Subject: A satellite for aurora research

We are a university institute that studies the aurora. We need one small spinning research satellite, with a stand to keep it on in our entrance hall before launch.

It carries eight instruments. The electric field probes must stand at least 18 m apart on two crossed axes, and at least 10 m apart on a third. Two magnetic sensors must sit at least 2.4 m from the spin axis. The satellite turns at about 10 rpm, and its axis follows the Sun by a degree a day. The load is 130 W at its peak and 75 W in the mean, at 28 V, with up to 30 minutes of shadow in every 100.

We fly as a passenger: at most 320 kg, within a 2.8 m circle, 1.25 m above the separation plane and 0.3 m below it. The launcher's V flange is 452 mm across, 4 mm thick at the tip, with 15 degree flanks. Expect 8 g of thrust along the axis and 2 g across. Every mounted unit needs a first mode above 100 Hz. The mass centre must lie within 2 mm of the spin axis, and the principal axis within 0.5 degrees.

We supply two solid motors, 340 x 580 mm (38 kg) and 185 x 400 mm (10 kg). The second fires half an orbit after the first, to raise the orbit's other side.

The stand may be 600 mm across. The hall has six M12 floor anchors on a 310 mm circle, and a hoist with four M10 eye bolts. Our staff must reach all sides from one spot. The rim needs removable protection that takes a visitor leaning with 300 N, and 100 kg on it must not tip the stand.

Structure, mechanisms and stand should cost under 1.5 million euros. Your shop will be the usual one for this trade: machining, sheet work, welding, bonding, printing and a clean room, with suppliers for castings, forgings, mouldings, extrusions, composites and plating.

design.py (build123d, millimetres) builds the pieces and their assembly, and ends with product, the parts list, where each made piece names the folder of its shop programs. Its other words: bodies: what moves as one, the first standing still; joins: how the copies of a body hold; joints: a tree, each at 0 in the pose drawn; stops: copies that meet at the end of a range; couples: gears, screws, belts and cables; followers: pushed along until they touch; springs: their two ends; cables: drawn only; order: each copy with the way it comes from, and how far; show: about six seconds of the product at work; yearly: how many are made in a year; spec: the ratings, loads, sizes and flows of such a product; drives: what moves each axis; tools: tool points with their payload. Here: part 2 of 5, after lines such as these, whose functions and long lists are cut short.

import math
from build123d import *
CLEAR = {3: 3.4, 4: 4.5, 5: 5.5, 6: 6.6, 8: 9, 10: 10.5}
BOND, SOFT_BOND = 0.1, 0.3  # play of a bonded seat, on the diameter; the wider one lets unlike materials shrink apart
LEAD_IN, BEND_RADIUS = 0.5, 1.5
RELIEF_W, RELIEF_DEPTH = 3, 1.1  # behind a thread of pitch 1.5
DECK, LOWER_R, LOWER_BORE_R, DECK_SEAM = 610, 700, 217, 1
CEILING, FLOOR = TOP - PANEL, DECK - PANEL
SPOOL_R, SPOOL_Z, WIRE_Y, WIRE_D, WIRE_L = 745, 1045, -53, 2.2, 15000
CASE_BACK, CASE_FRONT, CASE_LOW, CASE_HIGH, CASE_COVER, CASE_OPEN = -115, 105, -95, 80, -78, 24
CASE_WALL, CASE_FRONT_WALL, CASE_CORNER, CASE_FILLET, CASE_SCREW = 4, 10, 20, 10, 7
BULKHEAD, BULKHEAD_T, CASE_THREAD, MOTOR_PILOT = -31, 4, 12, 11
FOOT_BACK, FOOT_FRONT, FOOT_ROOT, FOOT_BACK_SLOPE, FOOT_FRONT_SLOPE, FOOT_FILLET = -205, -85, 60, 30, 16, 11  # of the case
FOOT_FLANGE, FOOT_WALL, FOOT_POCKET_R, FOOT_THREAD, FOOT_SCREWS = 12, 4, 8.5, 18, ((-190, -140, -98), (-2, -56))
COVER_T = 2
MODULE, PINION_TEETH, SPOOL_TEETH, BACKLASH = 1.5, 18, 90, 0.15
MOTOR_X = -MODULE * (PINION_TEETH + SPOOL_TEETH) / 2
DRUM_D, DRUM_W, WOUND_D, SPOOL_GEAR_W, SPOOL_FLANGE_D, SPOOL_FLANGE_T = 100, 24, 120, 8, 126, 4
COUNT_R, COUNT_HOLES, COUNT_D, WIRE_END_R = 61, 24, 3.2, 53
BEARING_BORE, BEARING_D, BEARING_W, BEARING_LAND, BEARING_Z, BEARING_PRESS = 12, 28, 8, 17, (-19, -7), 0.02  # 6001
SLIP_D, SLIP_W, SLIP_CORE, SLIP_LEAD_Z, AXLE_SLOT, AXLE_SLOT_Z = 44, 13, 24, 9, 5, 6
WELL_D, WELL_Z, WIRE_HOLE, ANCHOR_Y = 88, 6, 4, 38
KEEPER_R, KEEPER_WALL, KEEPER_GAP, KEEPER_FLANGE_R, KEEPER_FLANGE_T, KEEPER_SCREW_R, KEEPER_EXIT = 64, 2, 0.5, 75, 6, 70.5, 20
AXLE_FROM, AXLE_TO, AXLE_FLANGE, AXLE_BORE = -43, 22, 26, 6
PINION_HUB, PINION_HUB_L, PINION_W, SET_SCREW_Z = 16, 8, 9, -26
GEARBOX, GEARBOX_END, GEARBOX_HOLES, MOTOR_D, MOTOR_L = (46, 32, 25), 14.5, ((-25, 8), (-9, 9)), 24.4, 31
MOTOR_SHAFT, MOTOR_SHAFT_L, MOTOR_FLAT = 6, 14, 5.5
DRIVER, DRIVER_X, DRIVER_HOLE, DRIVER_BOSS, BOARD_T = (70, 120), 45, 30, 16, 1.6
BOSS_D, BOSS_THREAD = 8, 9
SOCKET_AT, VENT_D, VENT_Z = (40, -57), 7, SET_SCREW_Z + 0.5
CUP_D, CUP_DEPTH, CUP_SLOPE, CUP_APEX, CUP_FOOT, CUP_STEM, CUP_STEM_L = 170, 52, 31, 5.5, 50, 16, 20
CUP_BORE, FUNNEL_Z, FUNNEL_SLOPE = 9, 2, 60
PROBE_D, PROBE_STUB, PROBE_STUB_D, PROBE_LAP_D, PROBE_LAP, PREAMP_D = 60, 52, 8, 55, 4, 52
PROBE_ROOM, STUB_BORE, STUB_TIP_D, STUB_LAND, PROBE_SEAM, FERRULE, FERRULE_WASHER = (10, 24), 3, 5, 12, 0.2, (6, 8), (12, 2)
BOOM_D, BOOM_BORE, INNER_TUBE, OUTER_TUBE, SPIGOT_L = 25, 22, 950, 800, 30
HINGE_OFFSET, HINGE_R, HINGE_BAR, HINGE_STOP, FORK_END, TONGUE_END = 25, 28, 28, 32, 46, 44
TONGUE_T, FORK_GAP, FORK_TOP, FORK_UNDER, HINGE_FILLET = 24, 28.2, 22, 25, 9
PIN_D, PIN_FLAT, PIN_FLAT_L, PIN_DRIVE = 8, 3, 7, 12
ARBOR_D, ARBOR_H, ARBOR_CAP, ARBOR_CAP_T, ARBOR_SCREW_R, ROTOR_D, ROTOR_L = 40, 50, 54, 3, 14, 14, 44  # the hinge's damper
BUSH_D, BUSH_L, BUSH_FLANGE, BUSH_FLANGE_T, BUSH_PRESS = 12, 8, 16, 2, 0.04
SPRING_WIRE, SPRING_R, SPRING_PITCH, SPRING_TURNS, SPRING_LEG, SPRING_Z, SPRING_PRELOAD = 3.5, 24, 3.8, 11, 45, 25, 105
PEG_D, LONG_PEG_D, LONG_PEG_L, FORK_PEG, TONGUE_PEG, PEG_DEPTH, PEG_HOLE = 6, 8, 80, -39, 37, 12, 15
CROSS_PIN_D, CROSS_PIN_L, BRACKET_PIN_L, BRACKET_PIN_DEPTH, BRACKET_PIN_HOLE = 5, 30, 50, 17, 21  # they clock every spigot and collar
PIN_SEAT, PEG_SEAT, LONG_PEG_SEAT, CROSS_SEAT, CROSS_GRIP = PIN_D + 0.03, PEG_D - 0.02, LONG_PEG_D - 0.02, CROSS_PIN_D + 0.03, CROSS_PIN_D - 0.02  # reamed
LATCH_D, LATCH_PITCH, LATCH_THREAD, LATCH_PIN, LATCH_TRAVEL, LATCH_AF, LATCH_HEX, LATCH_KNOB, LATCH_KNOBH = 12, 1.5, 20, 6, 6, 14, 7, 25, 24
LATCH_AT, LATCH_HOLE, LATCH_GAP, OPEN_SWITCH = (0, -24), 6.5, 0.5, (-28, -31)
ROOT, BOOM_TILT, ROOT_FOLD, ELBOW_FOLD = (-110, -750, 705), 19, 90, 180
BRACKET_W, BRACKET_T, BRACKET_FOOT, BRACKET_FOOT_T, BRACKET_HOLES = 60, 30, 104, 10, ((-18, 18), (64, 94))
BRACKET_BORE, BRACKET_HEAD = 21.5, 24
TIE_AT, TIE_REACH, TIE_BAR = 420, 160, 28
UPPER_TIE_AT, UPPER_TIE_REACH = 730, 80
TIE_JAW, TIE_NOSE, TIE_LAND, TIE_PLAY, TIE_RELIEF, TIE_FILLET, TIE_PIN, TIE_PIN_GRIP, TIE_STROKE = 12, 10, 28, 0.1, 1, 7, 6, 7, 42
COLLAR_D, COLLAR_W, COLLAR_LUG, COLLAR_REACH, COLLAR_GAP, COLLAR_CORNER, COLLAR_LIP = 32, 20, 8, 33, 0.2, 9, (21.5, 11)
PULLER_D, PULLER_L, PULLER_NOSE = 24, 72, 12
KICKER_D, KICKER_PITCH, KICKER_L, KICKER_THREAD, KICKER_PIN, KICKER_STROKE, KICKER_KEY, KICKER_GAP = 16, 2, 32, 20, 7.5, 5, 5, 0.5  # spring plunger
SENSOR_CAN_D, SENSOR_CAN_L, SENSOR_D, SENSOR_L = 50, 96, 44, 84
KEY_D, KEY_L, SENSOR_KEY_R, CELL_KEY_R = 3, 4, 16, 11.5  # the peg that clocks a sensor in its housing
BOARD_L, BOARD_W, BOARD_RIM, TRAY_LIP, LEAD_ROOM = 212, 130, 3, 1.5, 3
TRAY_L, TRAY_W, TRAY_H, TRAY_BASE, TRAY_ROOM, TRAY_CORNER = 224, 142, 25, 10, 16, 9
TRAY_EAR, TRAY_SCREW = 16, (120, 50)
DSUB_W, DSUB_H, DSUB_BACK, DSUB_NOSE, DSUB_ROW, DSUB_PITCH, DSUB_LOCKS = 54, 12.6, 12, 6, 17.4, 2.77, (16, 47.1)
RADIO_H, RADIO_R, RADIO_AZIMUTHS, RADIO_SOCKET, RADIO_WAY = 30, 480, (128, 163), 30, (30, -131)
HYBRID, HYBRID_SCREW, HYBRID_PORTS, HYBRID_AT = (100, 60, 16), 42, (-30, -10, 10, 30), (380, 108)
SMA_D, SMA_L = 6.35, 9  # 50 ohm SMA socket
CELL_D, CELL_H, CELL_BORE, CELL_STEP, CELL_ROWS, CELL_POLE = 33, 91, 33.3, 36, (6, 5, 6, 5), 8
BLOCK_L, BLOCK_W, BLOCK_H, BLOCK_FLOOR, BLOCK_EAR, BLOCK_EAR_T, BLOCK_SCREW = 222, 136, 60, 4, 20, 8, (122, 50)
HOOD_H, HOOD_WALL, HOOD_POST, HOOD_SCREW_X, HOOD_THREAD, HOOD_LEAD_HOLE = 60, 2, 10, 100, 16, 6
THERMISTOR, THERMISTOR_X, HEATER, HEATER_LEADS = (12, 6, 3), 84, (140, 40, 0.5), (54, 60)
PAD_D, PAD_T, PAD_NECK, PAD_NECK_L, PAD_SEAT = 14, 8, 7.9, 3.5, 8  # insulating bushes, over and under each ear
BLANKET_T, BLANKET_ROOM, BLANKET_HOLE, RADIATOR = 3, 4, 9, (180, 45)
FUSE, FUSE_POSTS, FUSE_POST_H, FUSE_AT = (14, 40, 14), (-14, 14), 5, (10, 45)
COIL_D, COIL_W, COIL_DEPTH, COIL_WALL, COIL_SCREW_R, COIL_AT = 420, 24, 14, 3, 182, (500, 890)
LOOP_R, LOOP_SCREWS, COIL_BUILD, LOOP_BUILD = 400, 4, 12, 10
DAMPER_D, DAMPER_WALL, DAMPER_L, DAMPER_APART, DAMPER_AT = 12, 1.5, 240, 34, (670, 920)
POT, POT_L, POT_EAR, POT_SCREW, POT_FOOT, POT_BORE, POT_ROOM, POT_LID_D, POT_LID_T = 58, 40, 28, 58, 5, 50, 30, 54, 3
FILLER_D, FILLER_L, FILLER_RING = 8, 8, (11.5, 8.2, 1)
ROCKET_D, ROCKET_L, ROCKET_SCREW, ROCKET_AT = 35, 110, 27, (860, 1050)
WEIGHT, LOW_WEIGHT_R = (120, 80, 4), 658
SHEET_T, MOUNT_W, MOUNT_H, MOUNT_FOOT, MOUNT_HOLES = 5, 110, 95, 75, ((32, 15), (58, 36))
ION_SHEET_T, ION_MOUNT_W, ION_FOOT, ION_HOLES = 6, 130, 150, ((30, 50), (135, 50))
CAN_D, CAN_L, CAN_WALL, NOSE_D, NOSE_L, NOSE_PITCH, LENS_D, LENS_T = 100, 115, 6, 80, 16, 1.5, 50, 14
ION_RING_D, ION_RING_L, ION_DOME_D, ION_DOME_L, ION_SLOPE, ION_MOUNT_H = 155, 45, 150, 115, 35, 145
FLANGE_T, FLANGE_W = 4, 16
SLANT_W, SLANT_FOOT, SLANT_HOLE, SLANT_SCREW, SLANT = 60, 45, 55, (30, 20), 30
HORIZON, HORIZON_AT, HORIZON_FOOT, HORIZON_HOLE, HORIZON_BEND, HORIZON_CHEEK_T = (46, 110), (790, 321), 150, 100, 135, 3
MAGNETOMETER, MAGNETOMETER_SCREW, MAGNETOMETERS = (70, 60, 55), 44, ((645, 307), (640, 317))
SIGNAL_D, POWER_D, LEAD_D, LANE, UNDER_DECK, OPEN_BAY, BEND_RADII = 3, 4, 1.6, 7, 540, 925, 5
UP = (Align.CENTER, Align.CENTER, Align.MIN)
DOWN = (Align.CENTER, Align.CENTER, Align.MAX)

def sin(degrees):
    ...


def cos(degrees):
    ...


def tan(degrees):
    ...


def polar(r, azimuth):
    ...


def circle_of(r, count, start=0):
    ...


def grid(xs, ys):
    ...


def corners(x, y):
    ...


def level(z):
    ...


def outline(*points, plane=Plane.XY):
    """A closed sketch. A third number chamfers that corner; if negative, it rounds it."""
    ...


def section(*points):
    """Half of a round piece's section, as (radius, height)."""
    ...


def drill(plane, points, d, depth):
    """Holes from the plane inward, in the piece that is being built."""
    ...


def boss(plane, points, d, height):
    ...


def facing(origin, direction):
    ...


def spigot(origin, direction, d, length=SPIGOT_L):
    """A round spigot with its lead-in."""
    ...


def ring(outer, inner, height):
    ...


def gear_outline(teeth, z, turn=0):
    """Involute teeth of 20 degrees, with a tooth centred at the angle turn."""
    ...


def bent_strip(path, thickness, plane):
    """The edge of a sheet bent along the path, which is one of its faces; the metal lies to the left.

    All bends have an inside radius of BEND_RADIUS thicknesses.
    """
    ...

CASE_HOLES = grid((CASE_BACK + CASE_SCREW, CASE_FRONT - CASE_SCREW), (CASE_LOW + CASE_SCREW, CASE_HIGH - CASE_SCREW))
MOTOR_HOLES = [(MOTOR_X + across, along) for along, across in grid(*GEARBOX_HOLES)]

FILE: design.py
DRIVER_HOLES = [(DRIVER_X + x, y) for x, y in corners(DRIVER_HOLE, DRIVER_HOLE)]
SPOOL_SENSORS = [(0, COUNT_R), (0, -WIRE_END_R)]
KEEPER_HOLES = circle_of(KEEPER_SCREW_R, 3)
BAY = BULKHEAD - BULKHEAD_T
FOOT_TOP = CEILING - SPOOL_Z
FOOT_HOLES = grid(*FOOT_SCREWS)


def case_outline(z, *foot):
    return outline((CASE_BACK, CASE_LOW, -6), (CASE_FRONT, CASE_LOW, -6), (CASE_FRONT, CASE_HIGH, -6), *(foot or [(CASE_BACK, CASE_HIGH, -6)]), plane=level(z))


def foot_slopes(y, wall=0):
    """Where the foot's two slopes lie at that height, or the insides of their walls."""
    return (CASE_BACK - (y - FOOT_ROOT) / tan(FOOT_BACK_SLOPE) + wall / sin(FOOT_BACK_SLOPE),
            FOOT_FRONT + (FOOT_TOP - y) / tan(FOOT_FRONT_SLOPE) - wall / sin(FOOT_FRONT_SLOPE))


def footed_outline(z):
    """The case with the foot that reaches up and inward to the upper deck."""
    tip = FOOT_ROOT + (CASE_BACK - FOOT_BACK) * tan(FOOT_BACK_SLOPE)
    return case_outline(z, (foot_slopes(CASE_HIGH)[1], CASE_HIGH, -FOOT_FILLET), (FOOT_FRONT, FOOT_TOP, -6), (FOOT_BACK, FOOT_TOP, -3), (FOOT_BACK, tip, -6),
                        (CASE_BACK, FOOT_ROOT, -FOOT_FILLET))


def foot_pocket(z):
    """Leaves a flange under the deck, and a wall along each slope."""
    low, high = ([(x, y, -FOOT_POCKET_R) for x in foot_slopes(y, FOOT_WALL)] for y in (CASE_HIGH, FOOT_TOP - FOOT_FLANGE))
    return outline(*low, *reversed(high), plane=level(z))


def case_room(z):
    x0, x1, y0, y1, c = CASE_BACK + CASE_WALL, CASE_FRONT - CASE_FRONT_WALL, CASE_LOW + CASE_WALL, CASE_HIGH - CASE_WALL, CASE_CORNER
    points = (x0 + c, y0), (x1 - c, y0), (x1, y0 + c), (x1, y1 - c), (x1 - c, y1), (x0 + c, y1), (x0, y1 - c), (x0, y0 + c)
    return outline(*[(*p, -CASE_FILLET) for p in points], plane=level(z))


def make_deployer_case():
    """Two bays on either side of a bulkhead: the spool above it, motor and driver below.

    Its foot is as wide as the case, and the bulkhead runs on through it as a web, so that the unit's first mode lies above the launcher's 100 Hz.
    """
    under = level(CASE_COVER).rotated((180, 0, 0))
    with BuildPart() as case:
        extrude(footed_outline(CASE_COVER), amount=CASE_OPEN - CASE_COVER, dir=(0, 0, 1))
        for room in (case_room, foot_pocket):
            extrude(room(BULKHEAD), amount=CASE_OPEN - BULKHEAD, dir=(0, 0, 1), mode=Mode.SUBTRACT)
            extrude(room(CASE_COVER), amount=BAY - CASE_COVER, dir=(0, 0, 1), mode=Mode.SUBTRACT)
        for x, z in FOOT_HOLES:
            drill(facing((x, FOOT_TOP, z), (0, 1, 0)), [(0, 0)], 5, FOOT_THREAD)
        boss(level(BAY - DRIVER_BOSS), DRIVER_HOLES, BOSS_D, DRIVER_BOSS)
        drill(level(BAY - DRIVER_BOSS + BOSS_THREAD), DRIVER_HOLES, 3, BOSS_THREAD)
        drill(level(BULKHEAD), [(0, 0)], BEARING_BORE + 0.1, BULKHEAD_T)
        drill(level(BULKHEAD), [(MOTOR_X, 0)], MOTOR_PILOT, BULKHEAD_T)
        drill(level(BULKHEAD), MOTOR_HOLES, CLEAR[3], BULKHEAD_T)
        drill(level(BULKHEAD), SPOOL_SENSORS, 5, BULKHEAD_T)
        drill(level(CASE_OPEN), CASE_HOLES, 4, CASE_THREAD)
        drill(under, [(x, -y) for x, y in CASE_HOLES], 4, CASE_THREAD)
        drill(facing((CASE_FRONT, WIRE_Y, 0), (1, 0, 0)), [(0, 0)], CUP_STEM, CASE_FRONT_WALL)
        drill(facing((CASE_BACK, *SOCKET_AT), (-1, 0, 0)), [(0, 0)], 12, CASE_WALL)
        drill(facing((CASE_BACK, 0, VENT_Z), (-1, 0, 0)), [(0, 0)], VENT_D, CASE_WALL)  # vent, and the key's way to the set screw
    return case.part


def make_deployer_cover():
    with BuildPart() as cover:
        extrude(case_outline(0), amount=COVER_T, dir=(0, 0, 1))
        drill(level(COVER_T), CASE_HOLES, CLEAR[4], COVER_T)
    return cover.part


def make_spool_cover():
    """Closes the spool's bay, and carries the wire keeper."""
    with BuildPart() as cover:
        add(make_deployer_cover())
        drill(level(COVER_T), KEEPER_HOLES, CLEAR[4], COVER_T)
    return cover.part


KEEPER_LOW, KEEPER_AZIMUTH = KEEPER_GAP - DRUM_W / 2, math.degrees(math.asin(WIRE_Y / (KEEPER_R + KEEPER_WALL / 2)))


def make_wire_keeper():
    """Shrouds the winding, with gaps at both ends narrower than the wire, so that a slack turn stays on the drum and out of the gears."""
    wall, flange = KEEPER_R + KEEPER_WALL, CASE_OPEN - KEEPER_FLANGE_T
    with BuildPart() as keeper:
        revolve(section((KEEPER_R, KEEPER_LOW, LEAD_IN), (wall, KEEPER_LOW), (wall, flange), (KEEPER_FLANGE_R, flange), (KEEPER_FLANGE_R, CASE_OPEN), (KEEPER_R, CASE_OPEN)))
        drill(level(CASE_OPEN), KEEPER_HOLES, 4, KEEPER_FLANGE_T)
        drill(facing((*polar(wall, KEEPER_AZIMUTH), 0), polar(1, KEEPER_AZIMUTH)), [(0, 0)], KEEPER_EXIT, 3 * KEEPER_WALL)
    return keeper.part


SLIP_Z = BEARING_Z[1] + BEARING_W
NUT_Z = SLIP_Z + SLIP_W


def make_spool_axle():
    """Hollow, and slotted from its end so that the slip ring slides on with its leads; M12 x 1 at both ends."""
    r, bore, land = BEARING_BORE / 2, AXLE_BORE / 2, BEARING_LAND / 2 - 0.5
    with BuildPart() as axle:
        revolve(section((bore, AXLE_FROM, LEAD_IN), (r, AXLE_FROM, 0.7), (r, BULKHEAD), (AXLE_FLANGE / 2, BULKHEAD), (AXLE_FLANGE / 2, BULKHEAD + 4, LEAD_IN),
                        (land, BULKHEAD + 4), (land, BEARING_Z[0]), (r, BEARING_Z[0]), (r, AXLE_TO, 0.7), (bore, AXLE_TO, LEAD_IN)))
        with Locations((0, 0, AXLE_SLOT_Z)):
            Box(BEARING_BORE, AXLE_SLOT, AXLE_TO - AXLE_SLOT_Z, align=(Align.MIN, Align.CENTER, Align.MIN), mode=Mode.SUBTRACT)
    return axle.part


SPACER_L = BEARING_Z[1] - BEARING_Z[0] - BEARING_W


def make_bearing_spacer():
    return ring(BEARING_LAND - 1, BEARING_BORE + 0.1, SPACER_L)


def make_bearing_inner_ring():
    return ring(BEARING_LAND + 0.1, BEARING_BORE, BEARING_W)


def make_bearing_outer_ring():
    with BuildPart() as race:
        revolve(section((BEARING_LAND / 2 + 0.1, 0), (BEARING_D / 2, 0, 0.3), (BEARING_D / 2, BEARING_W, 0.3), (BEARING_LAND / 2 + 0.1, BEARING_W)))
    return race.part


SPOOL_LOW = -DRUM_W / 2 - SPOOL_GEAR_W
ANCHOR_X = -math.sqrt((WELL_D / 2) ** 2 - (ANCHOR_Y + FERRULE[0] / 2) ** 2)
WIRE_ENTRY = -math.sqrt((DRUM_D / 2) ** 2 - ANCHOR_Y**2)


def make_spool():
    """The drum, with gear teeth and a ring of counting holes in one flange. The wire comes in on a slant to a well, where it is anchored and joined to the slip ring."""
    top, seat, shoulder = DRUM_W / 2 + SPOOL_FLANGE_T, (BEARING_D - BEARING_PRESS) / 2, BEARING_D / 2 - 2
    with BuildPart() as spool:
        extrude(gear_outline(SPOOL_TEETH, SPOOL_LOW), amount=SPOOL_GEAR_W, dir=(0, 0, 1))
        revolve(section((0, -DRUM_W / 2), (DRUM_D / 2, -DRUM_W / 2), (DRUM_D / 2, DRUM_W / 2), (SPOOL_FLANGE_D / 2, DRUM_W / 2),
                        (SPOOL_FLANGE_D / 2, top, LEAD_IN), (0, top)))
        revolve(section((0, SPOOL_LOW), (seat + LEAD_IN, SPOOL_LOW), (seat, SPOOL_LOW + LEAD_IN), (seat, BEARING_Z[0] + BEARING_W),
                        (shoulder, BEARING_Z[0] + BEARING_W), (shoulder, BEARING_Z[1]), (seat, BEARING_Z[1]), (seat, SLIP_Z + 1, LEAD_IN),
                        (SLIP_D / 2 + BOND / 2, SLIP_Z + 1), (SLIP_D / 2 + BOND / 2, WELL_Z, LEAD_IN), (WELL_D / 2, WELL_Z), (WELL_D / 2, top), (0, top)), mode=Mode.SUBTRACT)
        drill(level(-DRUM_W / 2), circle_of(COUNT_R, COUNT_HOLES) + [polar(WIRE_END_R, 90)], COUNT_D, SPOOL_GEAR_W)
        drill(facing((0, ANCHOR_Y, SLIP_LEAD_Z), (1, 0, 0)), [(0, 0)], WIRE_HOLE, DRUM_D / 2)
    return spool.part


def make_wound_wire():
    return ring(WOUND_D, DRUM_D, DRUM_W - 0.4)


def make_slip_ring_stator():
    r = BEARING_BORE / 2 + 0.02
    with BuildPart() as stator:
        revolve(section((r, 0), (BEARING_LAND / 2 - 0.2, 0), (BEARING_LAND / 2 - 0.2, 1.5), (SLIP_CORE / 2, 1.5), (SLIP_CORE / 2, SLIP_W), (r, SLIP_W)))
    return stator.part


def make_slip_ring_rotor():
    return ring(SLIP_D, SLIP_CORE + 0.2, SLIP_W - 2)


PINION_Z = BULKHEAD + 1


def make_pinion():
    """The set screw lies along -x."""
    with BuildPart() as pinion:
        extrude(gear_outline(PINION_TEETH, PINION_HUB_L, 180 / PINION_TEETH), amount=PINION_W, dir=(0, 0, 1))
        Cylinder(PINION_HUB / 2, PINION_HUB_L, align=UP)
        drill(level(PINION_HUB_L + PINION_W), [(0, 0)], MOTOR_SHAFT + 0.03, PINION_HUB_L + PINION_W)
        drill(facing((-PINION_HUB / 2, 0, SET_SCREW_Z - PINION_Z), (-1, 0, 0)), [(0, 0)], 3, PINION_HUB / 2)
    return pinion.part


def make_gear_motor():
    """Worm gear motor: its face lies on z = 0, the shaft along +z and the motor toward -x."""
    length, width, height = GEARBOX
    with BuildPart() as motor:
        with BuildSketch(), Locations((GEARBOX_END - length / 2, 0)):
            RectangleRounded(length, width, 3)
        extrude(amount=-height)
        boss(level(0), [(0, 0)], 10, 0.8)
        boss(facing((GEARBOX_END - length, 0, -height / 2), (-1, 0, 0)), [(0, 0)], MOTOR_D, MOTOR_L)
        with Locations(*[(GEARBOX_END - length - MOTOR_L - 4, side * 8, -height / 2) for side in (-1, 1)]):
            Box(8, 0.5, 2.8)  # solder tags
        drill(level(1), [(0, 0)], MOTOR_SHAFT + 0.1, height + 1)
        drill(level(0), grid(*GEARBOX_HOLES), 3, 5)
    return motor.part


def make_gear_motor_shaft():
    with BuildPart() as shaft:
        revolve(section((0, -GEARBOX[2]), (MOTOR_SHAFT / 2, -GEARBOX[2], 0.4), (MOTOR_SHAFT / 2, MOTOR_SHAFT_L, 0.4), (0, MOTOR_SHAFT_L)))
        with Locations((-MOTOR_FLAT, 0, MOTOR_SHAFT_L)):
            Box(MOTOR_SHAFT, MOTOR_SHAFT, 11, align=DOWN, mode=Mode.SUBTRACT)
    return shaft.part


def make_deployer_board():
    with BuildPart() as board:
        with BuildSketch():
            RectangleRounded(*DRIVER, 4)
        extrude(amount=BOARD_T)
        drill(level(BOARD_T), corners(DRIVER_HOLE, DRIVER_HOLE), 3.2, BOARD_T)
    return board.part


PROBE_SEAT = CUP_APEX + PROBE_D / 2 / cos(CUP_SLOPE)
FUNNEL_APEX = FUNNEL_Z - CUP_BORE / 2 * tan(FUNNEL_SLOPE)
FUNNEL_R = (CUP_APEX - FUNNEL_APEX) / (tan(FUNNEL_SLOPE) - tan(CUP_SLOPE))


def make_probe_cup():
    """The stowed sphere rests in its cone; a funnel leads the stub into the M16 x 1.5 stem, which guides the wire."""
    r, stem = CUP_D / 2, CUP_STEM / 2
    lip = (CUP_DEPTH - CUP_APEX) / tan(CUP_SLOPE)
    with BuildPart() as cup:
        revolve(section((CUP_BORE / 2, -CUP_STEM_L, LEAD_IN), (stem, -CUP_STEM_L, 1), (stem, -RELIEF_W), (stem - RELIEF_DEPTH, -RELIEF_W), (stem - RELIEF_DEPTH, 0),
                        (CUP_FOOT / 2, 0), (CUP_FOOT / 2, CUP_DEPTH - 2 - (r - CUP_FOOT / 2) * tan(CUP_SLOPE)), (r, CUP_DEPTH - 2), (r, CUP_DEPTH),
                        (lip, CUP_DEPTH), (FUNNEL_R, CUP_APEX + FUNNEL_R * tan(CUP_SLOPE)), (CUP_BORE / 2, FUNNEL_Z)))
    return cup.part


def make_probe_base():
    """The inner half of the sphere, with the stub that the wire ends in. The stub's taper finds the cup's funnel."""
    r, seat, (floor, depth) = PROBE_D / 2, -PROBE_LAP - BOARD_T, PROBE_ROOM
    with BuildPart() as base:
        with BuildSketch(Plane.XZ):
            Circle(r)
            Polygon((0, 0), (0, -PROBE_STUB), (STUB_TIP_D / 2, -PROBE_STUB), (PROBE_STUB_D / 2, -r - STUB_LAND), (PROBE_STUB_D / 2, 0), align=None)
            Rectangle(r, PROBE_STUB, align=(Align.MIN, Align.MAX), mode=Mode.INTERSECT)
        revolve()
        chamfer(base.edges().sort_by(Axis.Z)[0], LEAD_IN)
        revolve(section((0, 0), (PROBE_LAP_D / 2, 0), (PROBE_LAP_D / 2, -PROBE_LAP), (PREAMP_D / 2 + 0.1, -PROBE_LAP), (PREAMP_D / 2 + 0.1, seat),
                        (PREAMP_D / 2 - 2, seat), (PREAMP_D / 2 - 2, -12), (floor, -depth), (0, -depth)), mode=Mode.SUBTRACT)
        drill(level(0), [(0, 0)], STUB_BORE, PROBE_STUB)
    return base.part


def make_probe_cap():
    """Its lap bears on the board, before the seam closes."""
    r, lap, room = PROBE_D / 2, PROBE_LAP_D / 2 - BOND / 2, PREAMP_D / 2 - 2
    with BuildPart() as cap:
        with BuildSketch(Plane.XZ):
            Circle(r)
            with Locations((0, PROBE_SEAM)):
                Rectangle(r, r, align=Align.MIN, mode=Mode.INTERSECT)
        revolve()
        revolve(section((0, -PROBE_LAP), (lap, -PROBE_LAP, LEAD_IN), (lap, PROBE_SEAM), (0, PROBE_SEAM)))
        revolve(section((0, -PROBE_LAP), (room, -PROBE_LAP), (room, 12), PROBE_ROOM, (0, PROBE_ROOM[1])), mode=Mode.SUBTRACT)
    return cap.part


def make_wire_ferrule():
    """Crimped on the wire's braid, one in the sphere and one in the spool, it takes the pull off the leads."""
    return ring(FERRULE[0], STUB_BORE, FERRULE[1])


def make_ferrule_washer():
    """With the sleeve on the wire's tip, it insulates the braid from the sphere."""
    return ring(FERRULE_WASHER[0], STUB_BORE, FERRULE_WASHER[1])


def make_probe_board():
    with BuildPart() as board:
        Cylinder(PREAMP_D / 2, BOARD_T, align=UP)
    return board.part


# ---------------------------------------------------------------- stiff booms

SPIGOT_D = BRACKET_BORE - 0.05  # in a tube this leaves a soft bond line
INNER_LINK = TONGUE_END + INNER_TUBE + FORK_END
FORK_T = FORK_TOP + FORK_UNDER
BAR_OUTSIDE, BAR_INSIDE = -HINGE_OFFSET - HINGE_BAR / 2, -HINGE_OFFSET + HINGE_BAR / 2
FORK_CROSS, TONGUE_CROSS = (-FORK_END - SPIGOT_L / 2, -HINGE_OFFSET), (TONGUE_END + SPIGOT_L / 2, -HINGE_OFFSET)
ARBOR_HOLES = circle_of(ARBOR_SCREW_R, 2)


def fork_outline():
    """A disc round the hinge's axis, with a bar along the tube's line."""
    with BuildSketch() as leaf:
        Circle(HINGE_R)
        Polygon((-FORK_END, BAR_OUTSIDE), (0, BAR_OUTSIDE), polar(HINGE_R, -45), (0, BAR_INSIDE), (-FORK_END, BAR_INSIDE), align=None)
        fillet(leaf.vertices().sort_by_distance((-HINGE_R, BAR_INSIDE, 0))[0], HINGE_FILLET)
    return leaf.sketch


def tongue_outline():
    with BuildSketch() as leaf:
        Circle(HINGE_R)
        Polygon((-HINGE_STOP, BAR_OUTSIDE), (TONGUE_END, BAR_OUTSIDE), (TONGUE_END, BAR_INSIDE), (TONGUE_END - 6, BAR_INSIDE), polar(HINGE_R, 29), polar(HINGE_R, 165),
                (-HINGE_STOP, BAR_INSIDE), align=None)
        fillet(leaf.vertices().sort_by_distance((TONGUE_END - 6, BAR_INSIDE, 0))[0], HINGE_FILLET)
    return leaf.sketch


def make_hinge_fork():
    """Damper and spring sit on its upper cheek; latch and switch screw into the thicker lower one."""
    with BuildPart() as fork:
        extrude(Pos(Z=-FORK_UNDER) * fork_outline(), amount=FORK_T, dir=(0, 0, 1))
        with Locations((-HINGE_STOP, 0, 0)):
            Box(100, 100, FORK_GAP, align=(Align.MIN, Align.CENTER, Align.CENTER), mode=Mode.SUBTRACT)
        spigot((-FORK_END, -HINGE_OFFSET, 0), (-1, 0, 0), SPIGOT_D)
        drill(level(FORK_TOP), [FORK_CROSS], CROSS_SEAT, FORK_T)
        drill(level(FORK_TOP), [(0, 0)], BUSH_D, FORK_T)
        drill(level(FORK_TOP), ARBOR_HOLES, 4, FORK_TOP)
        drill(level(FORK_TOP), [(FORK_PEG, -HINGE_OFFSET)], PEG_SEAT, PEG_HOLE)
        drill(level(0), [LATCH_AT], LATCH_D, FORK_UNDER)
        drill(level(0), [OPEN_SWITCH], 5, FORK_UNDER)
    return fork.part


def make_hinge_tongue():
    """Opened, its heel butts against the fork's back wall and the latch drops into its hole."""
    top = TONGUE_T / 2
    with BuildPart() as tongue:
        extrude(tongue_outline(), amount=top, both=True)
        spigot((TONGUE_END, -HINGE_OFFSET, 0), (1, 0, 0), SPIGOT_D)
        drill(level(top), [TONGUE_CROSS], CROSS_SEAT, TONGUE_T)
        drill(level(top), [(0, 0)], PIN_SEAT, TONGUE_T)
        drill(facing((0, HINGE_R, 0), (0, 1, 0)), [(0, 0)], 6, HINGE_R)
        drill(level(top), [(TONGUE_PEG, -HINGE_OFFSET)], LONG_PEG_SEAT, PEG_HOLE)
        drill(level(top), [LATCH_AT], LATCH_HOLE, TONGUE_T)
    return tongue.part


def make_hinge_bush():
    bore, r = PIN_D / 2 + 0.02, (BUSH_D + BUSH_PRESS) / 2
    with BuildPart() as bush:
        revolve(section((bore, BUSH_FLANGE_T - BUSH_L, 0.4), (r, BUSH_FLANGE_T - BUSH_L, 0.4), (r, 0), (BUSH_FLANGE / 2, 0),
                        (BUSH_FLANGE / 2, BUSH_FLANGE_T, 0.4), (bore, BUSH_FLANGE_T, 0.4)))
    return bush.part


PIN_TOP = FORK_TOP + PIN_DRIVE


def make_hinge_pin():
    """Turns with the tongue, whose set screw bears on its middle flat; the flat at its end drives the damper."""
    with BuildPart() as pin:
        revolve(section((0, -FORK_UNDER), (PIN_D / 2, -FORK_UNDER, LEAD_IN), (PIN_D / 2, PIN_TOP, LEAD_IN), (0, PIN_TOP)))
        for z, length in ((-PIN_FLAT_L / 2, PIN_FLAT_L), (FORK_TOP, PIN_DRIVE)):
            with Locations((0, PIN_FLAT, z)):
                Box(PIN_D, PIN_D, length, align=(Align.CENTER, Align.MIN, Align.MIN), mode=Mode.SUBTRACT)
    return pin.part


def make_hinge_damper():
    """The case of a viscous vane damper, which is also the spring's arbor; z = 0 is the fork's upper face."""
    top = ARBOR_H + ARBOR_CAP_T
    with BuildPart() as case:
        revolve(section((0, 0), (ARBOR_D / 2, 0, LEAD_IN), (ARBOR_D / 2, ARBOR_H), (ARBOR_CAP / 2, ARBOR_H), (ARBOR_CAP / 2, top, LEAD_IN), (0, top)))
        drill(level(ROTOR_L + 0.6), [(0, 0)], ROTOR_D + 0.1, ROTOR_L + 0.6)
        drill(level(top), ARBOR_HOLES, CLEAR[4], top)
    return case.part


def make_damper_rotor():
    """With a D-shaped bore for the hinge pin."""
    with BuildPart() as rotor:
        with Locations((0, 0, 0.5)):
            Cylinder(ROTOR_D / 2, ROTOR_L, align=UP)
        with BuildSketch():
            Circle(PIN_SEAT / 2)
            with Locations((0, PIN_FLAT + 0.02)):
                Rectangle(PIN_D, PIN_D, align=(Align.CENTER, Align.MIN), mode=Mode.SUBTRACT)
        extrude(amount=PIN_DRIVE + 1, mode=Mode.SUBTRACT)
    return rotor.part


def spring_legs(fold):
    """The angle at which the wire enters the coil, and the angle it winds through until it leaves, so that each leg lies against its peg."""
    def tangent(peg, d):
        return math.degrees(math.acos((SPRING_R + SPRING_WIRE / 2 + d / 2) / math.hypot(peg, HINGE_OFFSET)))

    enters = math.degrees(math.atan2(-HINGE_OFFSET, FORK_PEG)) + tangent(FORK_PEG, PEG_D)
    leaves = math.degrees(math.atan2(-HINGE_OFFSET, TONGUE_PEG)) + fold - tangent(TONGUE_PEG, LONG_PEG_D)
    return enters, 360 * SPRING_TURNS + (leaves - enters) % 360


def spring_path(fold):
    """Lower leg, coil and upper leg."""
    coil = Edge.make_helix(SPRING_PITCH, SPRING_PITCH * spring_legs(fold)[1] / 360, SPRING_R)
    lower, upper = (Vector(way.X, way.Y).normalized() * SPRING_LEG for way in (coil % 0, coil % 1))
    return [Edge.make_line(coil @ 0 - lower, coil @ 0), coil, Edge.make_line(coil @ 1, coil @ 1 + upper)]


def torsion_spring(fold):
    path = Wire(spring_path(fold))
    with BuildPart() as spring:
        with BuildSketch(facing(path @ 0, path % 0)):
            Circle(SPRING_WIRE / 2)
        sweep(path=path, is_frenet=True)
    return spring.part


def make_root_spring():
    return torsion_spring(ROOT_FOLD)


def make_elbow_spring():
    return torsion_spring(ELBOW_FOLD)


def make_latch_body():
    """Index plunger: z = 0 is the underside of its hexagon, and the pin points along -z."""
    with BuildPart() as body:
        Cylinder(LATCH_D / 2, LATCH_THREAD, align=(Align.CENTER, Align.CENTER, Align.MAX))
        chamfer(body.edges().group_by(Axis.Z)[0], 0.6 * LATCH_PITCH)
        with BuildSketch():
            RegularPolygon(LATCH_AF / 2, 6, major_radius=False)
        extrude(amount=LATCH_HEX)
        Cylinder(LATCH_PIN / 2 + 0.03, 4 * LATCH_THREAD, mode=Mode.SUBTRACT)
    return body.part


def make_latch_plunger():
    """With the knob that draws it back, to fold the boom again."""
    low, r = LATCH_HEX + 0.3, LATCH_KNOB / 2  # the knob's underside
    with BuildPart() as plunger:
        with Locations((0, 0, -LATCH_THREAD - LATCH_TRAVEL)):
            Cylinder(LATCH_PIN / 2, LATCH_THREAD + LATCH_TRAVEL + low + 1, align=(Align.CENTER, Align.CENTER, Align.MIN))
        chamfer(plunger.edges().group_by(Axis.Z)[0], 0.08 * LATCH_PIN)
        with BuildSketch(Plane.XZ):
            with BuildLine():
                neck = Spline((0.62 * r, low), (0.94 * r, low + 0.55 * LATCH_KNOBH), tangents=((-0.1, 1), (1, 0.9)))
                rim = ThreePointArc(neck @ 1, (r, low + 0.65 * LATCH_KNOBH), (0.93 * r, low + 0.76 * LATCH_KNOBH))
                crown = Spline(rim @ 1, (0, low + LATCH_KNOBH), tangents=((-0.6, 0.5), (-1, 0)))
                Polyline(crown @ 1, (0, low), neck @ 0)
            make_face()
        revolve(axis=Axis.Z)
    return plunger.part


INNER_CROSSES = [SPIGOT_L / 2, INNER_TUBE - SPIGOT_L / 2] + [x - TONGUE_END for x in (TIE_AT, UPPER_TIE_AT)]
OUTER_CROSSES = [SPIGOT_L / 2, OUTER_TUBE - SPIGOT_L / 2] + [INNER_LINK - TONGUE_END - x for x in (TIE_AT, UPPER_TIE_AT)]


def boom_tube(length, crosses):
    """Cross-drilled in one plane, for the pins of its two spigots and two collars."""
    with BuildPart() as tube:
        add(ring(BOOM_D, BOOM_BORE, length))
        drill(Plane.YZ.offset(BOOM_D / 2), [(0, z) for z in crosses], CROSS_SEAT, BOOM_D)
    return tube.part


def make_inner_tube():
    return boom_tube(INNER_TUBE, INNER_CROSSES)


def make_outer_tube():
    return boom_tube(OUTER_TUBE, OUTER_CROSSES)


CAN_FLOOR = SENSOR_CAN_L - SENSOR_L


def make_sensor_can():
    """The magnetometer's housing at the boom's tip; a hole in its floor takes the sensor's peg. It is of laminate, in which no eddy current screens the field."""
    r, plug, bore = SENSOR_CAN_D / 2, SPIGOT_D / 2, SENSOR_D / 2 + BOND / 2
    with BuildPart() as can:
        revolve(section((0, -SPIGOT_L), (plug, -SPIGOT_L, LEAD_IN), (plug, 0), (r, 0, 3), (r, SENSOR_CAN_L, LEAD_IN), (bore, SENSOR_CAN_L, LEAD_IN), (bore, CAN_FLOOR), (0, CAN_FLOOR)))
        drill(Plane.YZ.offset(plug), [(0, -SPIGOT_L / 2)], CROSS_SEAT, SPIGOT_D)
        drill(level(CAN_FLOOR), [(SENSOR_KEY_R, 0)], KEY_D + 0.03, CAN_FLOOR)
    return can.part


def make_boom_sensor():
    with BuildPart() as sensor:
        Cylinder(SENSOR_D / 2, SENSOR_L, align=UP)
        boss(level(SENSOR_L), [(0, 0)], 12, 8)  # socket
        boss(level(-KEY_L), [(SENSOR_KEY_R, 0)], KEY_D, KEY_L)
    return sensor.part


COLLAR_HOLE = TIE_PIN + 0.2
COLLAR_EYE = HINGE_OFFSET - (COLLAR_HOLE - TIE_PIN) / 2  # the hole's far wall bears on the pin


def make_tie_collar():
    """Pinned and bonded on a tube that runs along z. Pressed together, each collar's lug seats in the other's notch, and their holes are in line."""
    r, gap, lug, (lip_x, lip_y) = COLLAR_D / 2, COLLAR_GAP / 2, COLLAR_LUG, COLLAR_LIP
    notch, shoulder, nose = 2 * HINGE_OFFSET - COLLAR_REACH, r - COLLAR_CORNER, 0.1 - lug / 2
    with BuildPart() as collar:
        extrude(outline((-r, -r, COLLAR_CORNER), (shoulder, -r), (r - 1, -gap - lug, -4), (COLLAR_REACH, -gap - lug, nose), (COLLAR_REACH, -gap, nose),
                        (notch, -gap, nose), (notch, gap + lug, nose), (lip_x, gap + lug), (lip_x, lip_y), (shoulder, r), (-r, r, COLLAR_CORNER)), amount=COLLAR_W / 2, both=True)
        drill(level(COLLAR_W / 2), [(0, 0)], BOOM_D + SOFT_BOND, COLLAR_W)
        drill(facing((0, r, 0), (0, 1, 0)), [(0, 0)], CROSS_SEAT, COLLAR_D)
        drill(facing((COLLAR_EYE, 0, 0), (0, 1, 0)), [(0, 0)], COLLAR_HOLE, lug + COLLAR_GAP)
    return collar.part


TIE_SEAT = COLLAR_D / 2 + TIE_PLAY
TIE_GAP, TIE_BACK = TIE_SEAT + TIE_RELIEF, HINGE_OFFSET + COLLAR_D / 2 + KICKER_GAP
TIE_DROP = TIE_GAP + TIE_BAR / 2
PULLER_SEAT, TIE_REAR = -TIE_GAP - TIE_BAR, TIE_BACK + KICKER_THREAD

def tie_outline(reach):
    top = TIE_GAP + TIE_JAW
    jaw = [(-TIE_NOSE, TIE_GAP, 2), (TIE_LAND - 4 * TIE_RELIEF, TIE_GAP, -TIE_FILLET), (TIE_LAND, TIE_SEAT), (TIE_BACK, TIE_SEAT, -TIE_FILLET)]
    lower = [(y, -z, *corner) for y, z, *corner in reversed(jaw)]
    return outline((-TIE_NOSE, PULLER_SEAT, 1), (reach, PULLER_SEAT), (reach, -TIE_GAP), (TIE_REAR, -TIE_GAP, -TIE_FILLET), (TIE_REAR, top, 8), (-TIE_NOSE, top, 3),
                   *jaw, *lower, plane=Plane.YZ)


def tie_head(reach):
    """A clevis that holds the pin at both ends. The pin's axis is z, and the spigot points along +y.

    The inner collar sits between two short lands, and the plunger in the back presses both collars against the pin, and later off the lands.
    """
    with BuildPart() as head:
        extrude(tie_outline(reach), amount=TIE_BAR / 2, both=True)
        spigot((0, reach, -TIE_DROP), (0, 1, 0), SPIGOT_D)
        drill(level(-TIE_GAP), [(0, reach + SPIGOT_L / 2)], CROSS_SEAT, TIE_BAR)
        drill(level(-TIE_GAP), [(0, 0)], PULLER_NOSE, TIE_BAR)
        drill(level(TIE_GAP + TIE_JAW), [(0, 0)], TIE_PIN + 0.1, TIE_JAW)
        drill(facing((0, TIE_BACK - 1, 0), (0, -1, 0)), [(0, 0)], KICKER_D, KICKER_L)
    return head.part


def make_tie_head():
    return tie_head(TIE_REACH)


def make_upper_tie_head():
    return tie_head(UPPER_TIE_REACH)


def make_kicker():
    """Spring plunger: its nose lies on z = 0, and the pin points along +z."""
    with BuildPart() as body:
        Cylinder(KICKER_D / 2, KICKER_L, align=DOWN)
        chamfer(body.edges().filter_by(GeomType.CIRCLE), 0.1 * KICKER_D)
        drill(level(0), [(0, 0)], KICKER_PIN + 0.1, KICKER_L / 2)
        with BuildSketch(level(-KICKER_L)):
            RegularPolygon(KICKER_KEY / 2, 6, major_radius=False)
        extrude(amount=KICKER_KEY, mode=Mode.SUBTRACT)
    return body.part


def make_kicker_pin():
    """Its rounded tip is at the origin."""
    with BuildPart() as pin:
        Cylinder(KICKER_PIN / 2, 2.5 * KICKER_STROKE, align=DOWN)
        fillet(pin.edges().sort_by(Axis.Z)[-1], 0.42 * KICKER_PIN)
    return pin.part


def make_pin_puller():
    """Pyrotechnic pin puller on an M12 x 1 nose; the piston's stroke ends at the two ends of its chamber."""
    bore, top, nose = TIE_PIN / 2 + 0.03, TIE_BAR - 1, PULLER_NOSE / 2
    with BuildPart() as puller:
        revolve(section((0, -PULLER_L), (6, -PULLER_L), (6, 10 - PULLER_L), (PULLER_D / 2, 10 - PULLER_L, 1), (PULLER_D / 2, 0), (nose, 0), (nose, top, 0.7), (bore, top),
                        (bore, -5), (7.05, -5), (7.05, -11 - TIE_STROKE), (0, -11 - TIE_STROKE)))
    return puller.part


def make_tie_pin():
    tip = TIE_GAP + TIE_PIN_GRIP - PULLER_SEAT
    with BuildPart() as pin:
        revolve(section((0, -11), (7, -11), (7, -5), (TIE_PIN / 2, -5), (TIE_PIN / 2, tip, 1), (0, tip)))
    return pin.part


def bracket_pin(height, lean):
    """The middle of a bracket's bore, with z along its cross pin."""
    return Pos(0, BRACKET_T / 2, height) * Rot(Y=lean)


def boom_bracket(height, lean):
    """An upright with a bore along y, and a foot that runs from its face toward +y. A leaning cross pin sets the spigot's tilt, and a set screw takes up its play."""
    top = height + BRACKET_HEAD
    with BuildPart() as bracket:
        extrude(outline((0, 0), (BRACKET_FOOT, 0), (BRACKET_FOOT, BRACKET_FOOT_T), (BRACKET_T + 18, BRACKET_FOOT_T, -11), (BRACKET_T, height - BRACKET_HEAD, -11), (BRACKET_T, top, 4),
                        (0, top, 4), plane=Plane.YZ), amount=BRACKET_W / 2, both=True)
        drill(facing((0, 0, height), (0, -1, 0)), [(0, 0)], BRACKET_BORE, BRACKET_T)
        drill(Plane(bracket_pin(height, lean)).offset(BRACKET_PIN_L), [(0, 0)], CROSS_GRIP, BRACKET_PIN_L + BRACKET_PIN_HOLE)
        drill(facing((BRACKET_W / 2, BRACKET_T / 2, height), (1, 0, 0)), [(0, 0)], 6, BRACKET_W / 2)
        drill(level(BRACKET_FOOT_T + 1), grid(*BRACKET_HOLES), CLEAR[5], BRACKET_FOOT_T + 1)
    return bracket.part


ROOT_HEIGHT = ROOT[2] - HINGE_OFFSET * sin(BOOM_TILT) - DECK
TIE_HEIGHT = ROOT[2] + TIE_AT * sin(BOOM_TILT) - TIE_DROP * cos(BOOM_TILT) - DECK
UPPER_TIE_HEIGHT = CEILING - ROOT[2] - UPPER_TIE_AT * sin(BOOM_TILT) - TIE_DROP * cos(BOOM_TILT)


def make_root_bracket():
    return boom_bracket(ROOT_HEIGHT, -BOOM_TILT)


def make_tie_bracket():
    return boom_bracket(TIE_HEIGHT, -BOOM_TILT)


def make_upper_tie_bracket():
    """Hangs from a solar panel."""
    return boom_bracket(UPPER_TIE_HEIGHT, BOOM_TILT)


# ---------------------------------------------------------------- electronics and batteries

TRAY_HOLES = corners(*TRAY_SCREW)
BOARD_SINK = TRAY_LIP + 0.1  # of a board's upper face, under its tray's


def board_outline(margin, z):
    with BuildSketch(level(z)) as plan:
        RectangleRounded(BOARD_L + 2 * margin, BOARD_W + 2 * margin, TRAY_CORNER + max(margin, 0))
    return plan.sketch


def tray(height, room_below, seat_above):
    """One slice of a box: a room for the parts of the board below it, and a recess for the board above. A lip round the room enters the next tray's recess."""
    window = (TRAY_L / 2, 0, -BOARD_SINK)
    with BuildPart() as slab:
        with BuildSketch() as plan:
            RectangleRounded(TRAY_L, TRAY_W, 4)
            with Locations(*[(0, side * TRAY_SCREW[1]) for side in (-1, 1)]):
                SlotCenterToCenter(2 * TRAY_SCREW[0], TRAY_EAR)
            fillet([v for v in plan.vertices() if abs(abs(v.X) - TRAY_L / 2) < 0.01 and abs(abs(v.Y) - TRAY_SCREW[1]) < TRAY_EAR / 2 + 0.01], 7)
        extrude(amount=height)
        if room_below:
            extrude(board_outline(0.1, -TRAY_LIP), amount=TRAY_LIP)
            extrude(board_outline(-BOARD_RIM, -TRAY_LIP), amount=TRAY_LIP + TRAY_ROOM, mode=Mode.SUBTRACT)
            with Locations(window):
                Box(2 * DSUB_BACK + 10, DSUB_W + 1, DSUB_H + 0.4, align=UP, mode=Mode.SUBTRACT)
        if seat_above:
            extrude(board_outline(0.2, height), amount=-BOARD_SINK - BOARD_T, mode=Mode.SUBTRACT)
            extrude(board_outline(-BOARD_RIM, height), amount=-BOARD_SINK - BOARD_T - LEAD_ROOM, mode=Mode.SUBTRACT)
            with Locations(Pos(Z=height - 0.2) * Pos(*window)):
                Box(2 * DSUB_BACK, DSUB_W + 1, DSUB_H, align=UP, mode=Mode.SUBTRACT)
        drill(level(height), TRAY_HOLES, CLEAR[5], height)
    return slab.part


def make_tray_base():
    return tray(TRAY_BASE, False, True)


def make_tray():
    return tray(TRAY_H, True, True)


def make_tray_cap():
    return tray(TRAY_H, True, False)


def make_box_board():
    with BuildPart() as board:
        with BuildSketch():
            RectangleRounded(BOARD_L, BOARD_W, TRAY_CORNER)
        extrude(amount=BOARD_T)
        drill(level(BOARD_T), [(TRAY_L / 2 - DSUB_LOCKS[0], side * DSUB_LOCKS[1] / 2) for side in (-1, 1)], 3.2, BOARD_T)  # the socket's board locks
    return board.part


def d_shell(origin, direction):
    """The keyed shell of a 25-way D connector (IEC 60807, shell size B)."""
    plane = Plane(origin=origin, x_dir=Vector(0, 0, 1).cross(Vector(direction)), z_dir=direction)
    return outline((-19.2, 4, -2), (-17.8, -4, -2), (17.8, -4, -2), (19.2, 4, -2), plane=plane)


def make_board_socket():
    """Right-angle D socket: its flange is at x = 0, and it stands on the board."""
    with BuildPart() as socket:
        Box(DSUB_BACK + (TRAY_L - BOARD_L) / 2, DSUB_W, DSUB_H, align=(Align.MAX, Align.CENTER, Align.MIN))
        extrude(d_shell((0, 0, DSUB_H / 2), (1, 0, 0)), amount=DSUB_NOSE, dir=(1, 0, 0))
    return socket.part


def make_radio():
    """A transmitter or a receiver, on the trays' hole pattern, with its sockets on the -y side."""
    with BuildPart() as radio:
        with BuildSketch():
            RectangleRounded(TRAY_L + 2 * TRAY_EAR, TRAY_W, 6)
        extrude(amount=RADIO_H)
        chamfer(radio.faces().sort_by(Axis.Z)[-1].edges(), 1)
        extrude(d_shell((-RADIO_SOCKET, -TRAY_W / 2, RADIO_H / 2), (0, -1, 0)), amount=DSUB_NOSE, dir=(0, -1, 0))
        boss(facing((RADIO_SOCKET, -TRAY_W / 2, RADIO_H / 2), (0, -1, 0)), [(0, 0)], SMA_D, SMA_L)
        drill(level(RADIO_H), TRAY_HOLES, CLEAR[5], RADIO_H)
    return radio.part


HYBRID_HOLES = corners(HYBRID_SCREW, HYBRID[1] / 2 - 8)


def make_phasing_hybrid():
    """Joins the four whips, a quarter wave apart in phase: their sockets are on the +y side, the receiver's on the other."""
    with BuildPart() as hybrid:
        Box(*HYBRID, align=UP)
        for side, ports in ((1, HYBRID_PORTS), (-1, (0,))):
            for x in ports:
                boss(facing((x, side * HYBRID[1] / 2, HYBRID[2] / 2), (0, side, 0)), [(0, 0)], SMA_D, SMA_L)
        drill(level(HYBRID[2]), HYBRID_HOLES, CLEAR[5], HYBRID[2])
    return hybrid.part


CELL_SPOTS = [((k - (count - 1) / 2) * CELL_STEP * (-1) ** row, (row - 1.5) * CELL_STEP * sin(60)) for row, count in enumerate(CELL_ROWS) for k in range(count)]
CELL_POLES = [(x + side * CELL_POLE * (-1) ** round(y / CELL_STEP / sin(60) + 1.5), y) for x, y in CELL_SPOTS for side in (-1, 1)]
HOOD_HOLES = grid((-HOOD_SCREW_X, HOOD_SCREW_X), [(row - 1.5) * CELL_STEP * sin(60) for row in (1, 3)])


def make_battery_block():
    with BuildPart() as block:
        with BuildSketch():
            RectangleRounded(BLOCK_L + 2 * BLOCK_EAR, BLOCK_W, 8)
        extrude(amount=BLOCK_EAR_T)
        with BuildSketch():
            RectangleRounded(BLOCK_L, BLOCK_W, 16)
        extrude(amount=BLOCK_H)
        drill(level(BLOCK_H), CELL_SPOTS, CELL_BORE, BLOCK_H - BLOCK_FLOOR)
        drill(level(BLOCK_H), HOOD_HOLES, 4, HOOD_THREAD)
        drill(level(BLOCK_EAR_T), corners(*BLOCK_SCREW), PAD_SEAT, BLOCK_EAR_T)
    return block.part


def make_battery_hood():
    """Covers the poles and their links; only the two insulated end leads come out."""
    with BuildPart() as hood:
        with BuildSketch():
            RectangleRounded(BLOCK_L, BLOCK_W, 16)
        extrude(amount=HOOD_H)
        offset(amount=-HOOD_WALL, openings=hood.faces().sort_by(Axis.Z)[0])
        boss(level(0), HOOD_HOLES, HOOD_POST, HOOD_H)
        drill(level(HOOD_H), HOOD_HOLES, CLEAR[4], HOOD_H)
        drill(level(HOOD_H), [CELL_POLES[0], CELL_POLES[-1]], HOOD_LEAD_HOLE, HOOD_WALL)
    return hood.part


def make_cell():
    """Sealed nickel-cadmium cell with both terminals on its lid."""
    with BuildPart() as cell:
        revolve(section((0, 0), (CELL_D / 2, 0, 1), (CELL_D / 2, CELL_H - 4, 1), (0, CELL_H - 4)))
        boss(level(CELL_H - 4), [(-CELL_POLE, 0), (CELL_POLE, 0)], 5, 4)
    return cell.part


def make_battery_fuse():
    """In its holder, whose back lies on x = 0."""
    with BuildPart() as holder:
        Box(*FUSE, align=(Align.MAX, Align.CENTER, Align.MAX))
        boss(level(0), grid([-FUSE[0] / 2], FUSE_POSTS), 4, FUSE_POST_H)
    return holder.part


def make_insulating_bush():
    """z = 0 is its flange's seat on the ear."""
    bore = CLEAR[5] / 2
    with BuildPart() as bush:
        revolve(section((bore, -PAD_NECK_L), (PAD_NECK / 2, -PAD_NECK_L, LEAD_IN), (PAD_NECK / 2, 0), (PAD_D / 2, 0), (PAD_D / 2, PAD_T), (bore, PAD_T)))
    return bush.part


BLANKET_L, BLANKET_W = BLOCK_L + 2 * BLOCK_EAR + BLANKET_ROOM, BLOCK_W + 2 * BLANKET_ROOM
FUSE_SPOTS = [(-BLOCK_L / 2 - FUSE[0] / 2, FUSE_AT[0] + y) for y in FUSE_POSTS]


def make_battery_mat():
    """The blanket between block and deck; z = 0 is the block's underside."""
    with BuildPart() as mat:
        with BuildSketch():
            RectangleRounded(BLANKET_L, BLANKET_W, 10)
        extrude(amount=-BLANKET_T)
        drill(level(0), corners(*BLOCK_SCREW), PAD_D + 1, BLANKET_T)
    return mat.part


def make_battery_blanket():
    """A cap that is taped on the hood. The leads pass through it, and a window in its outer side lets the block shed the heat of charging."""
    top = BLOCK_H + HOOD_H + BLANKET_T
    with BuildPart() as cap:
        with BuildSketch(level(-BLANKET_T)):
            RectangleRounded(BLANKET_L + 2 * BLANKET_T, BLANKET_W + 2 * BLANKET_T, 10 + BLANKET_T)
        extrude(amount=top + BLANKET_T)
        offset(amount=-BLANKET_T, openings=cap.faces().sort_by(Axis.Z)[0])
        drill(level(top), [*HOOD_HOLES, CELL_POLES[0], CELL_POLES[-1], *FUSE_SPOTS], BLANKET_HOLE, BLANKET_T)
        for x in (*HEATER_LEADS, THERMISTOR_X):
            drill(facing((x, BLANKET_W / 2 + BLANKET_T, BLOCK_H / 2), (0, 1, 0)), [(0, 0)], 2 * LEAD_D, BLANKET_T)
        with BuildSketch(Plane.XZ), Locations((0, BLOCK_H / 2)):
            RectangleRounded(*RADIATOR, 5)
        extrude(amount=BLANKET_W, mode=Mode.SUBTRACT)
    return cap.part


def make_heater():
    with BuildPart() as heater:
        Box(*HEATER, align=UP)
    return heater.part


def make_thermistor():
    with BuildPart() as thermistor:
        Box(*THERMISTOR, align=UP)
    return thermistor.part


# ---------------------------------------------------------------- attitude hardware


def coil_section(r):
    """A channel that opens outward, with a foot inside it; r is the winding's inner radius."""
    rim, inner, foot = r + COIL_DEPTH, r - COIL_WALL, r - 24
    return [(foot, 0), (rim, 0), (rim, COIL_WALL), (r, COIL_WALL), (r, COIL_W - COIL_WALL), (rim, COIL_W - COIL_WALL), (rim, COIL_W), (inner, COIL_W),
            (inner, COIL_WALL), (foot, COIL_WALL)]


COIL_R = COIL_D / 2 - COIL_DEPTH
COIL_HOLES = circle_of(COIL_SCREW_R, 3, 90)
LOOP_HOLES = circle_of(LOOP_R - 14, LOOP_SCREWS, 22.5)


def coil_frame(r, holes):
    with BuildPart() as frame:
        revolve(section(*coil_section(r)))
        drill(level(COIL_WALL), holes, CLEAR[5], COIL_WALL)
    return frame.part


def make_spin_coil_frame():
    return coil_frame(COIL_R, COIL_HOLES)


def make_precession_coil_frame():
    return coil_frame(LOOP_R, LOOP_HOLES)


def make_winding(r, depth):
    return ring(2 * (r + depth), 2 * r, COIL_W - 2 * COIL_WALL - 0.4)


def make_damper_tube():
    return ring(DAMPER_D, DAMPER_D - 2 * DAMPER_WALL, DAMPER_L)


DAMPER_WAYS = [(0, side * DAMPER_APART / 2) for side in (-1, 1)]


def make_damper_pot():
    """A reservoir that opens toward -x, with its foot and its filler at the closed end.

    Spin holds the oil in the outer tube and the outer half of both pots. Nutation pumps it through that tube, and the vapour returns by the inner one.
    """
    with BuildPart() as pot:
        extrude(outline((0, 0), (POT_L + POT_EAR, 0), (POT_L + POT_EAR, POT_FOOT), (POT_L, POT_FOOT, -9), (POT_L, POT, 3), (0, POT), plane=Plane.XZ), amount=POT / 2, both=True)
        mouth = facing((0, 0, POT / 2), (-1, 0, 0))
        drill(mouth, [(0, 0)], POT_BORE, POT_ROOM)
        drill(mouth, [(0, 0)], FILLER_D, POT_L)
        drill(level(POT_FOOT), [(POT_SCREW, 0)], CLEAR[5], POT_FOOT)
    return pot.part


def make_pot_lid():
    with BuildPart() as lid:
        Cylinder(POT_LID_D / 2, POT_LID_T, align=UP)
        drill(level(POT_LID_T), DAMPER_WAYS, DAMPER_D + 0.2, POT_LID_T)
    return lid.part


def make_damper_oil():
    """As it lies at rest: in the lower pot, and halfway up both tubes."""
    with BuildPart() as oil:
        Cylinder(POT_BORE / 2, POT_ROOM, align=DOWN)
        boss(level(0), DAMPER_WAYS, DAMPER_D - 2 * DAMPER_WALL, DAMPER_L / 2)
    return oil.part


def make_filler_plug():
    """DIN 908, M8 x 1."""
    r = FILLER_D / 2
    with BuildPart() as plug:
        revolve(section((0, -FILLER_L), (r, -FILLER_L, 0.7), (r, -1.5), (r - 0.8, -1.5), (r - 0.8, 0), (6, 0), (6, 3, LEAD_IN), (0, 3)))
        with BuildSketch(level(3)):
            RegularPolygon(2, 6, major_radius=False)
        extrude(amount=-4, mode=Mode.SUBTRACT)
    return plug.part


def make_spin_rocket():
    r = ROCKET_D / 2
    with BuildPart() as rocket:
        revolve(section((0, 0), (r, 0), (r, ROCKET_L - 30, -8), (6, ROCKET_L - 30), (13, ROCKET_L), (11, ROCKET_L), (3, ROCKET_L - 24), (0, ROCKET_L - 24)))
        with BuildSketch():
            SlotCenterToCenter(2 * ROCKET_SCREW, 16)
        extrude(amount=FLANGE_T)
        drill(level(FLANGE_T), [(-ROCKET_SCREW, 0), (ROCKET_SCREW, 0)], CLEAR[5], FLANGE_T)
    return rocket.part


WEIGHT_HOLES = grid(BRACKET_HOLES[0], [0])


def make_balance_weight():
    """One plate of a stack."""
    with BuildPart() as weight:
        Box(*WEIGHT, align=UP)
        drill(level(WEIGHT[2]), WEIGHT_HOLES, CLEAR[5], WEIGHT[2])
    return weight.part


def make_attitude_magnetometer():
    length, width, height = MAGNETOMETER
    with BuildPart() as unit:
        Box(length, width, height, align=UP)
        chamfer(unit.faces().sort_by(Axis.Z)[-1].edges(), 3)
        with BuildSketch():
            RectangleRounded(2 * MAGNETOMETER_SCREW + 14, width, 5)
        extrude(amount=FLANGE_T)
        boss(level(height), [(0, 0)], 14, 10)  # socket
        drill(level(FLANGE_T), [(-MAGNETOMETER_SCREW, 0), (MAGNETOMETER_SCREW, 0)], CLEAR[5], FLANGE_T)
    return unit.part


# ---------------------------------------------------------------- sensor heads and antennas


def mount(thickness, foot, width, lean, reach, beyond, hole, screws):
    """A sheet bracket: its foot lies on z = 0 toward -x, and its leaf rises from the origin at the angle lean."""
    way = Vector(cos(lean), 0, sin(lean))
    with BuildPart() as bracket:
        extrude(bent_strip([(-foot, 0), (0, 0), polar(reach + beyond, lean)], thickness, Plane.XZ), amount=width / 2, both=True)
        leaf = Plane(origin=way * reach, x_dir=way, z_dir=(sin(lean), 0, -cos(lean)))
        with BuildSketch(leaf):
            with Locations((beyond - width / 2, 0)):
                Rectangle(width, 2 * width, align=(Align.MIN, Align.CENTER))
                Circle(width / 2, mode=Mode.SUBTRACT)
        extrude(amount=-thickness, mode=Mode.SUBTRACT)
        drill(leaf, [(0, 0)], hole, thickness)
        drill(level(thickness), screws, CLEAR[5], thickness)
    return bracket.part


def screw_rows(*rows):
    return [(-x, side * y) for x, y in rows for side in (-1, 1)]


HEAD_MOUNT = dict(thickness=SHEET_T, foot=MOUNT_FOOT, width=MOUNT_W, lean=90, reach=MOUNT_H, beyond=MOUNT_W / 2, hole=NOSE_D + 0.5, screws=screw_rows(*MOUNT_HOLES))
ION_MOUNT = dict(HEAD_MOUNT, thickness=ION_SHEET_T, foot=ION_FOOT, width=ION_MOUNT_W, lean=90 - ION_SLOPE, reach=ION_MOUNT_H, beyond=ION_MOUNT_W / 2, screws=screw_rows(*ION_HOLES))
SLANT_MOUNT = dict(thickness=SHEET_T, foot=SLANT_FOOT, width=SLANT_W, lean=SLANT, reach=SLANT_HOLE, beyond=SLANT_W / 2, hole=CLEAR[10], screws=screw_rows(SLANT_SCREW))
HORIZON_MOUNT = dict(SLANT_MOUNT, foot=HORIZON_FOOT, lean=HORIZON_BEND, reach=HORIZON_HOLE, screws=screw_rows((SLANT_SCREW[0] + HORIZON_FOOT - SLANT_FOOT, SLANT_SCREW[1])))


def make_head_bracket():
    return mount(**HEAD_MOUNT)
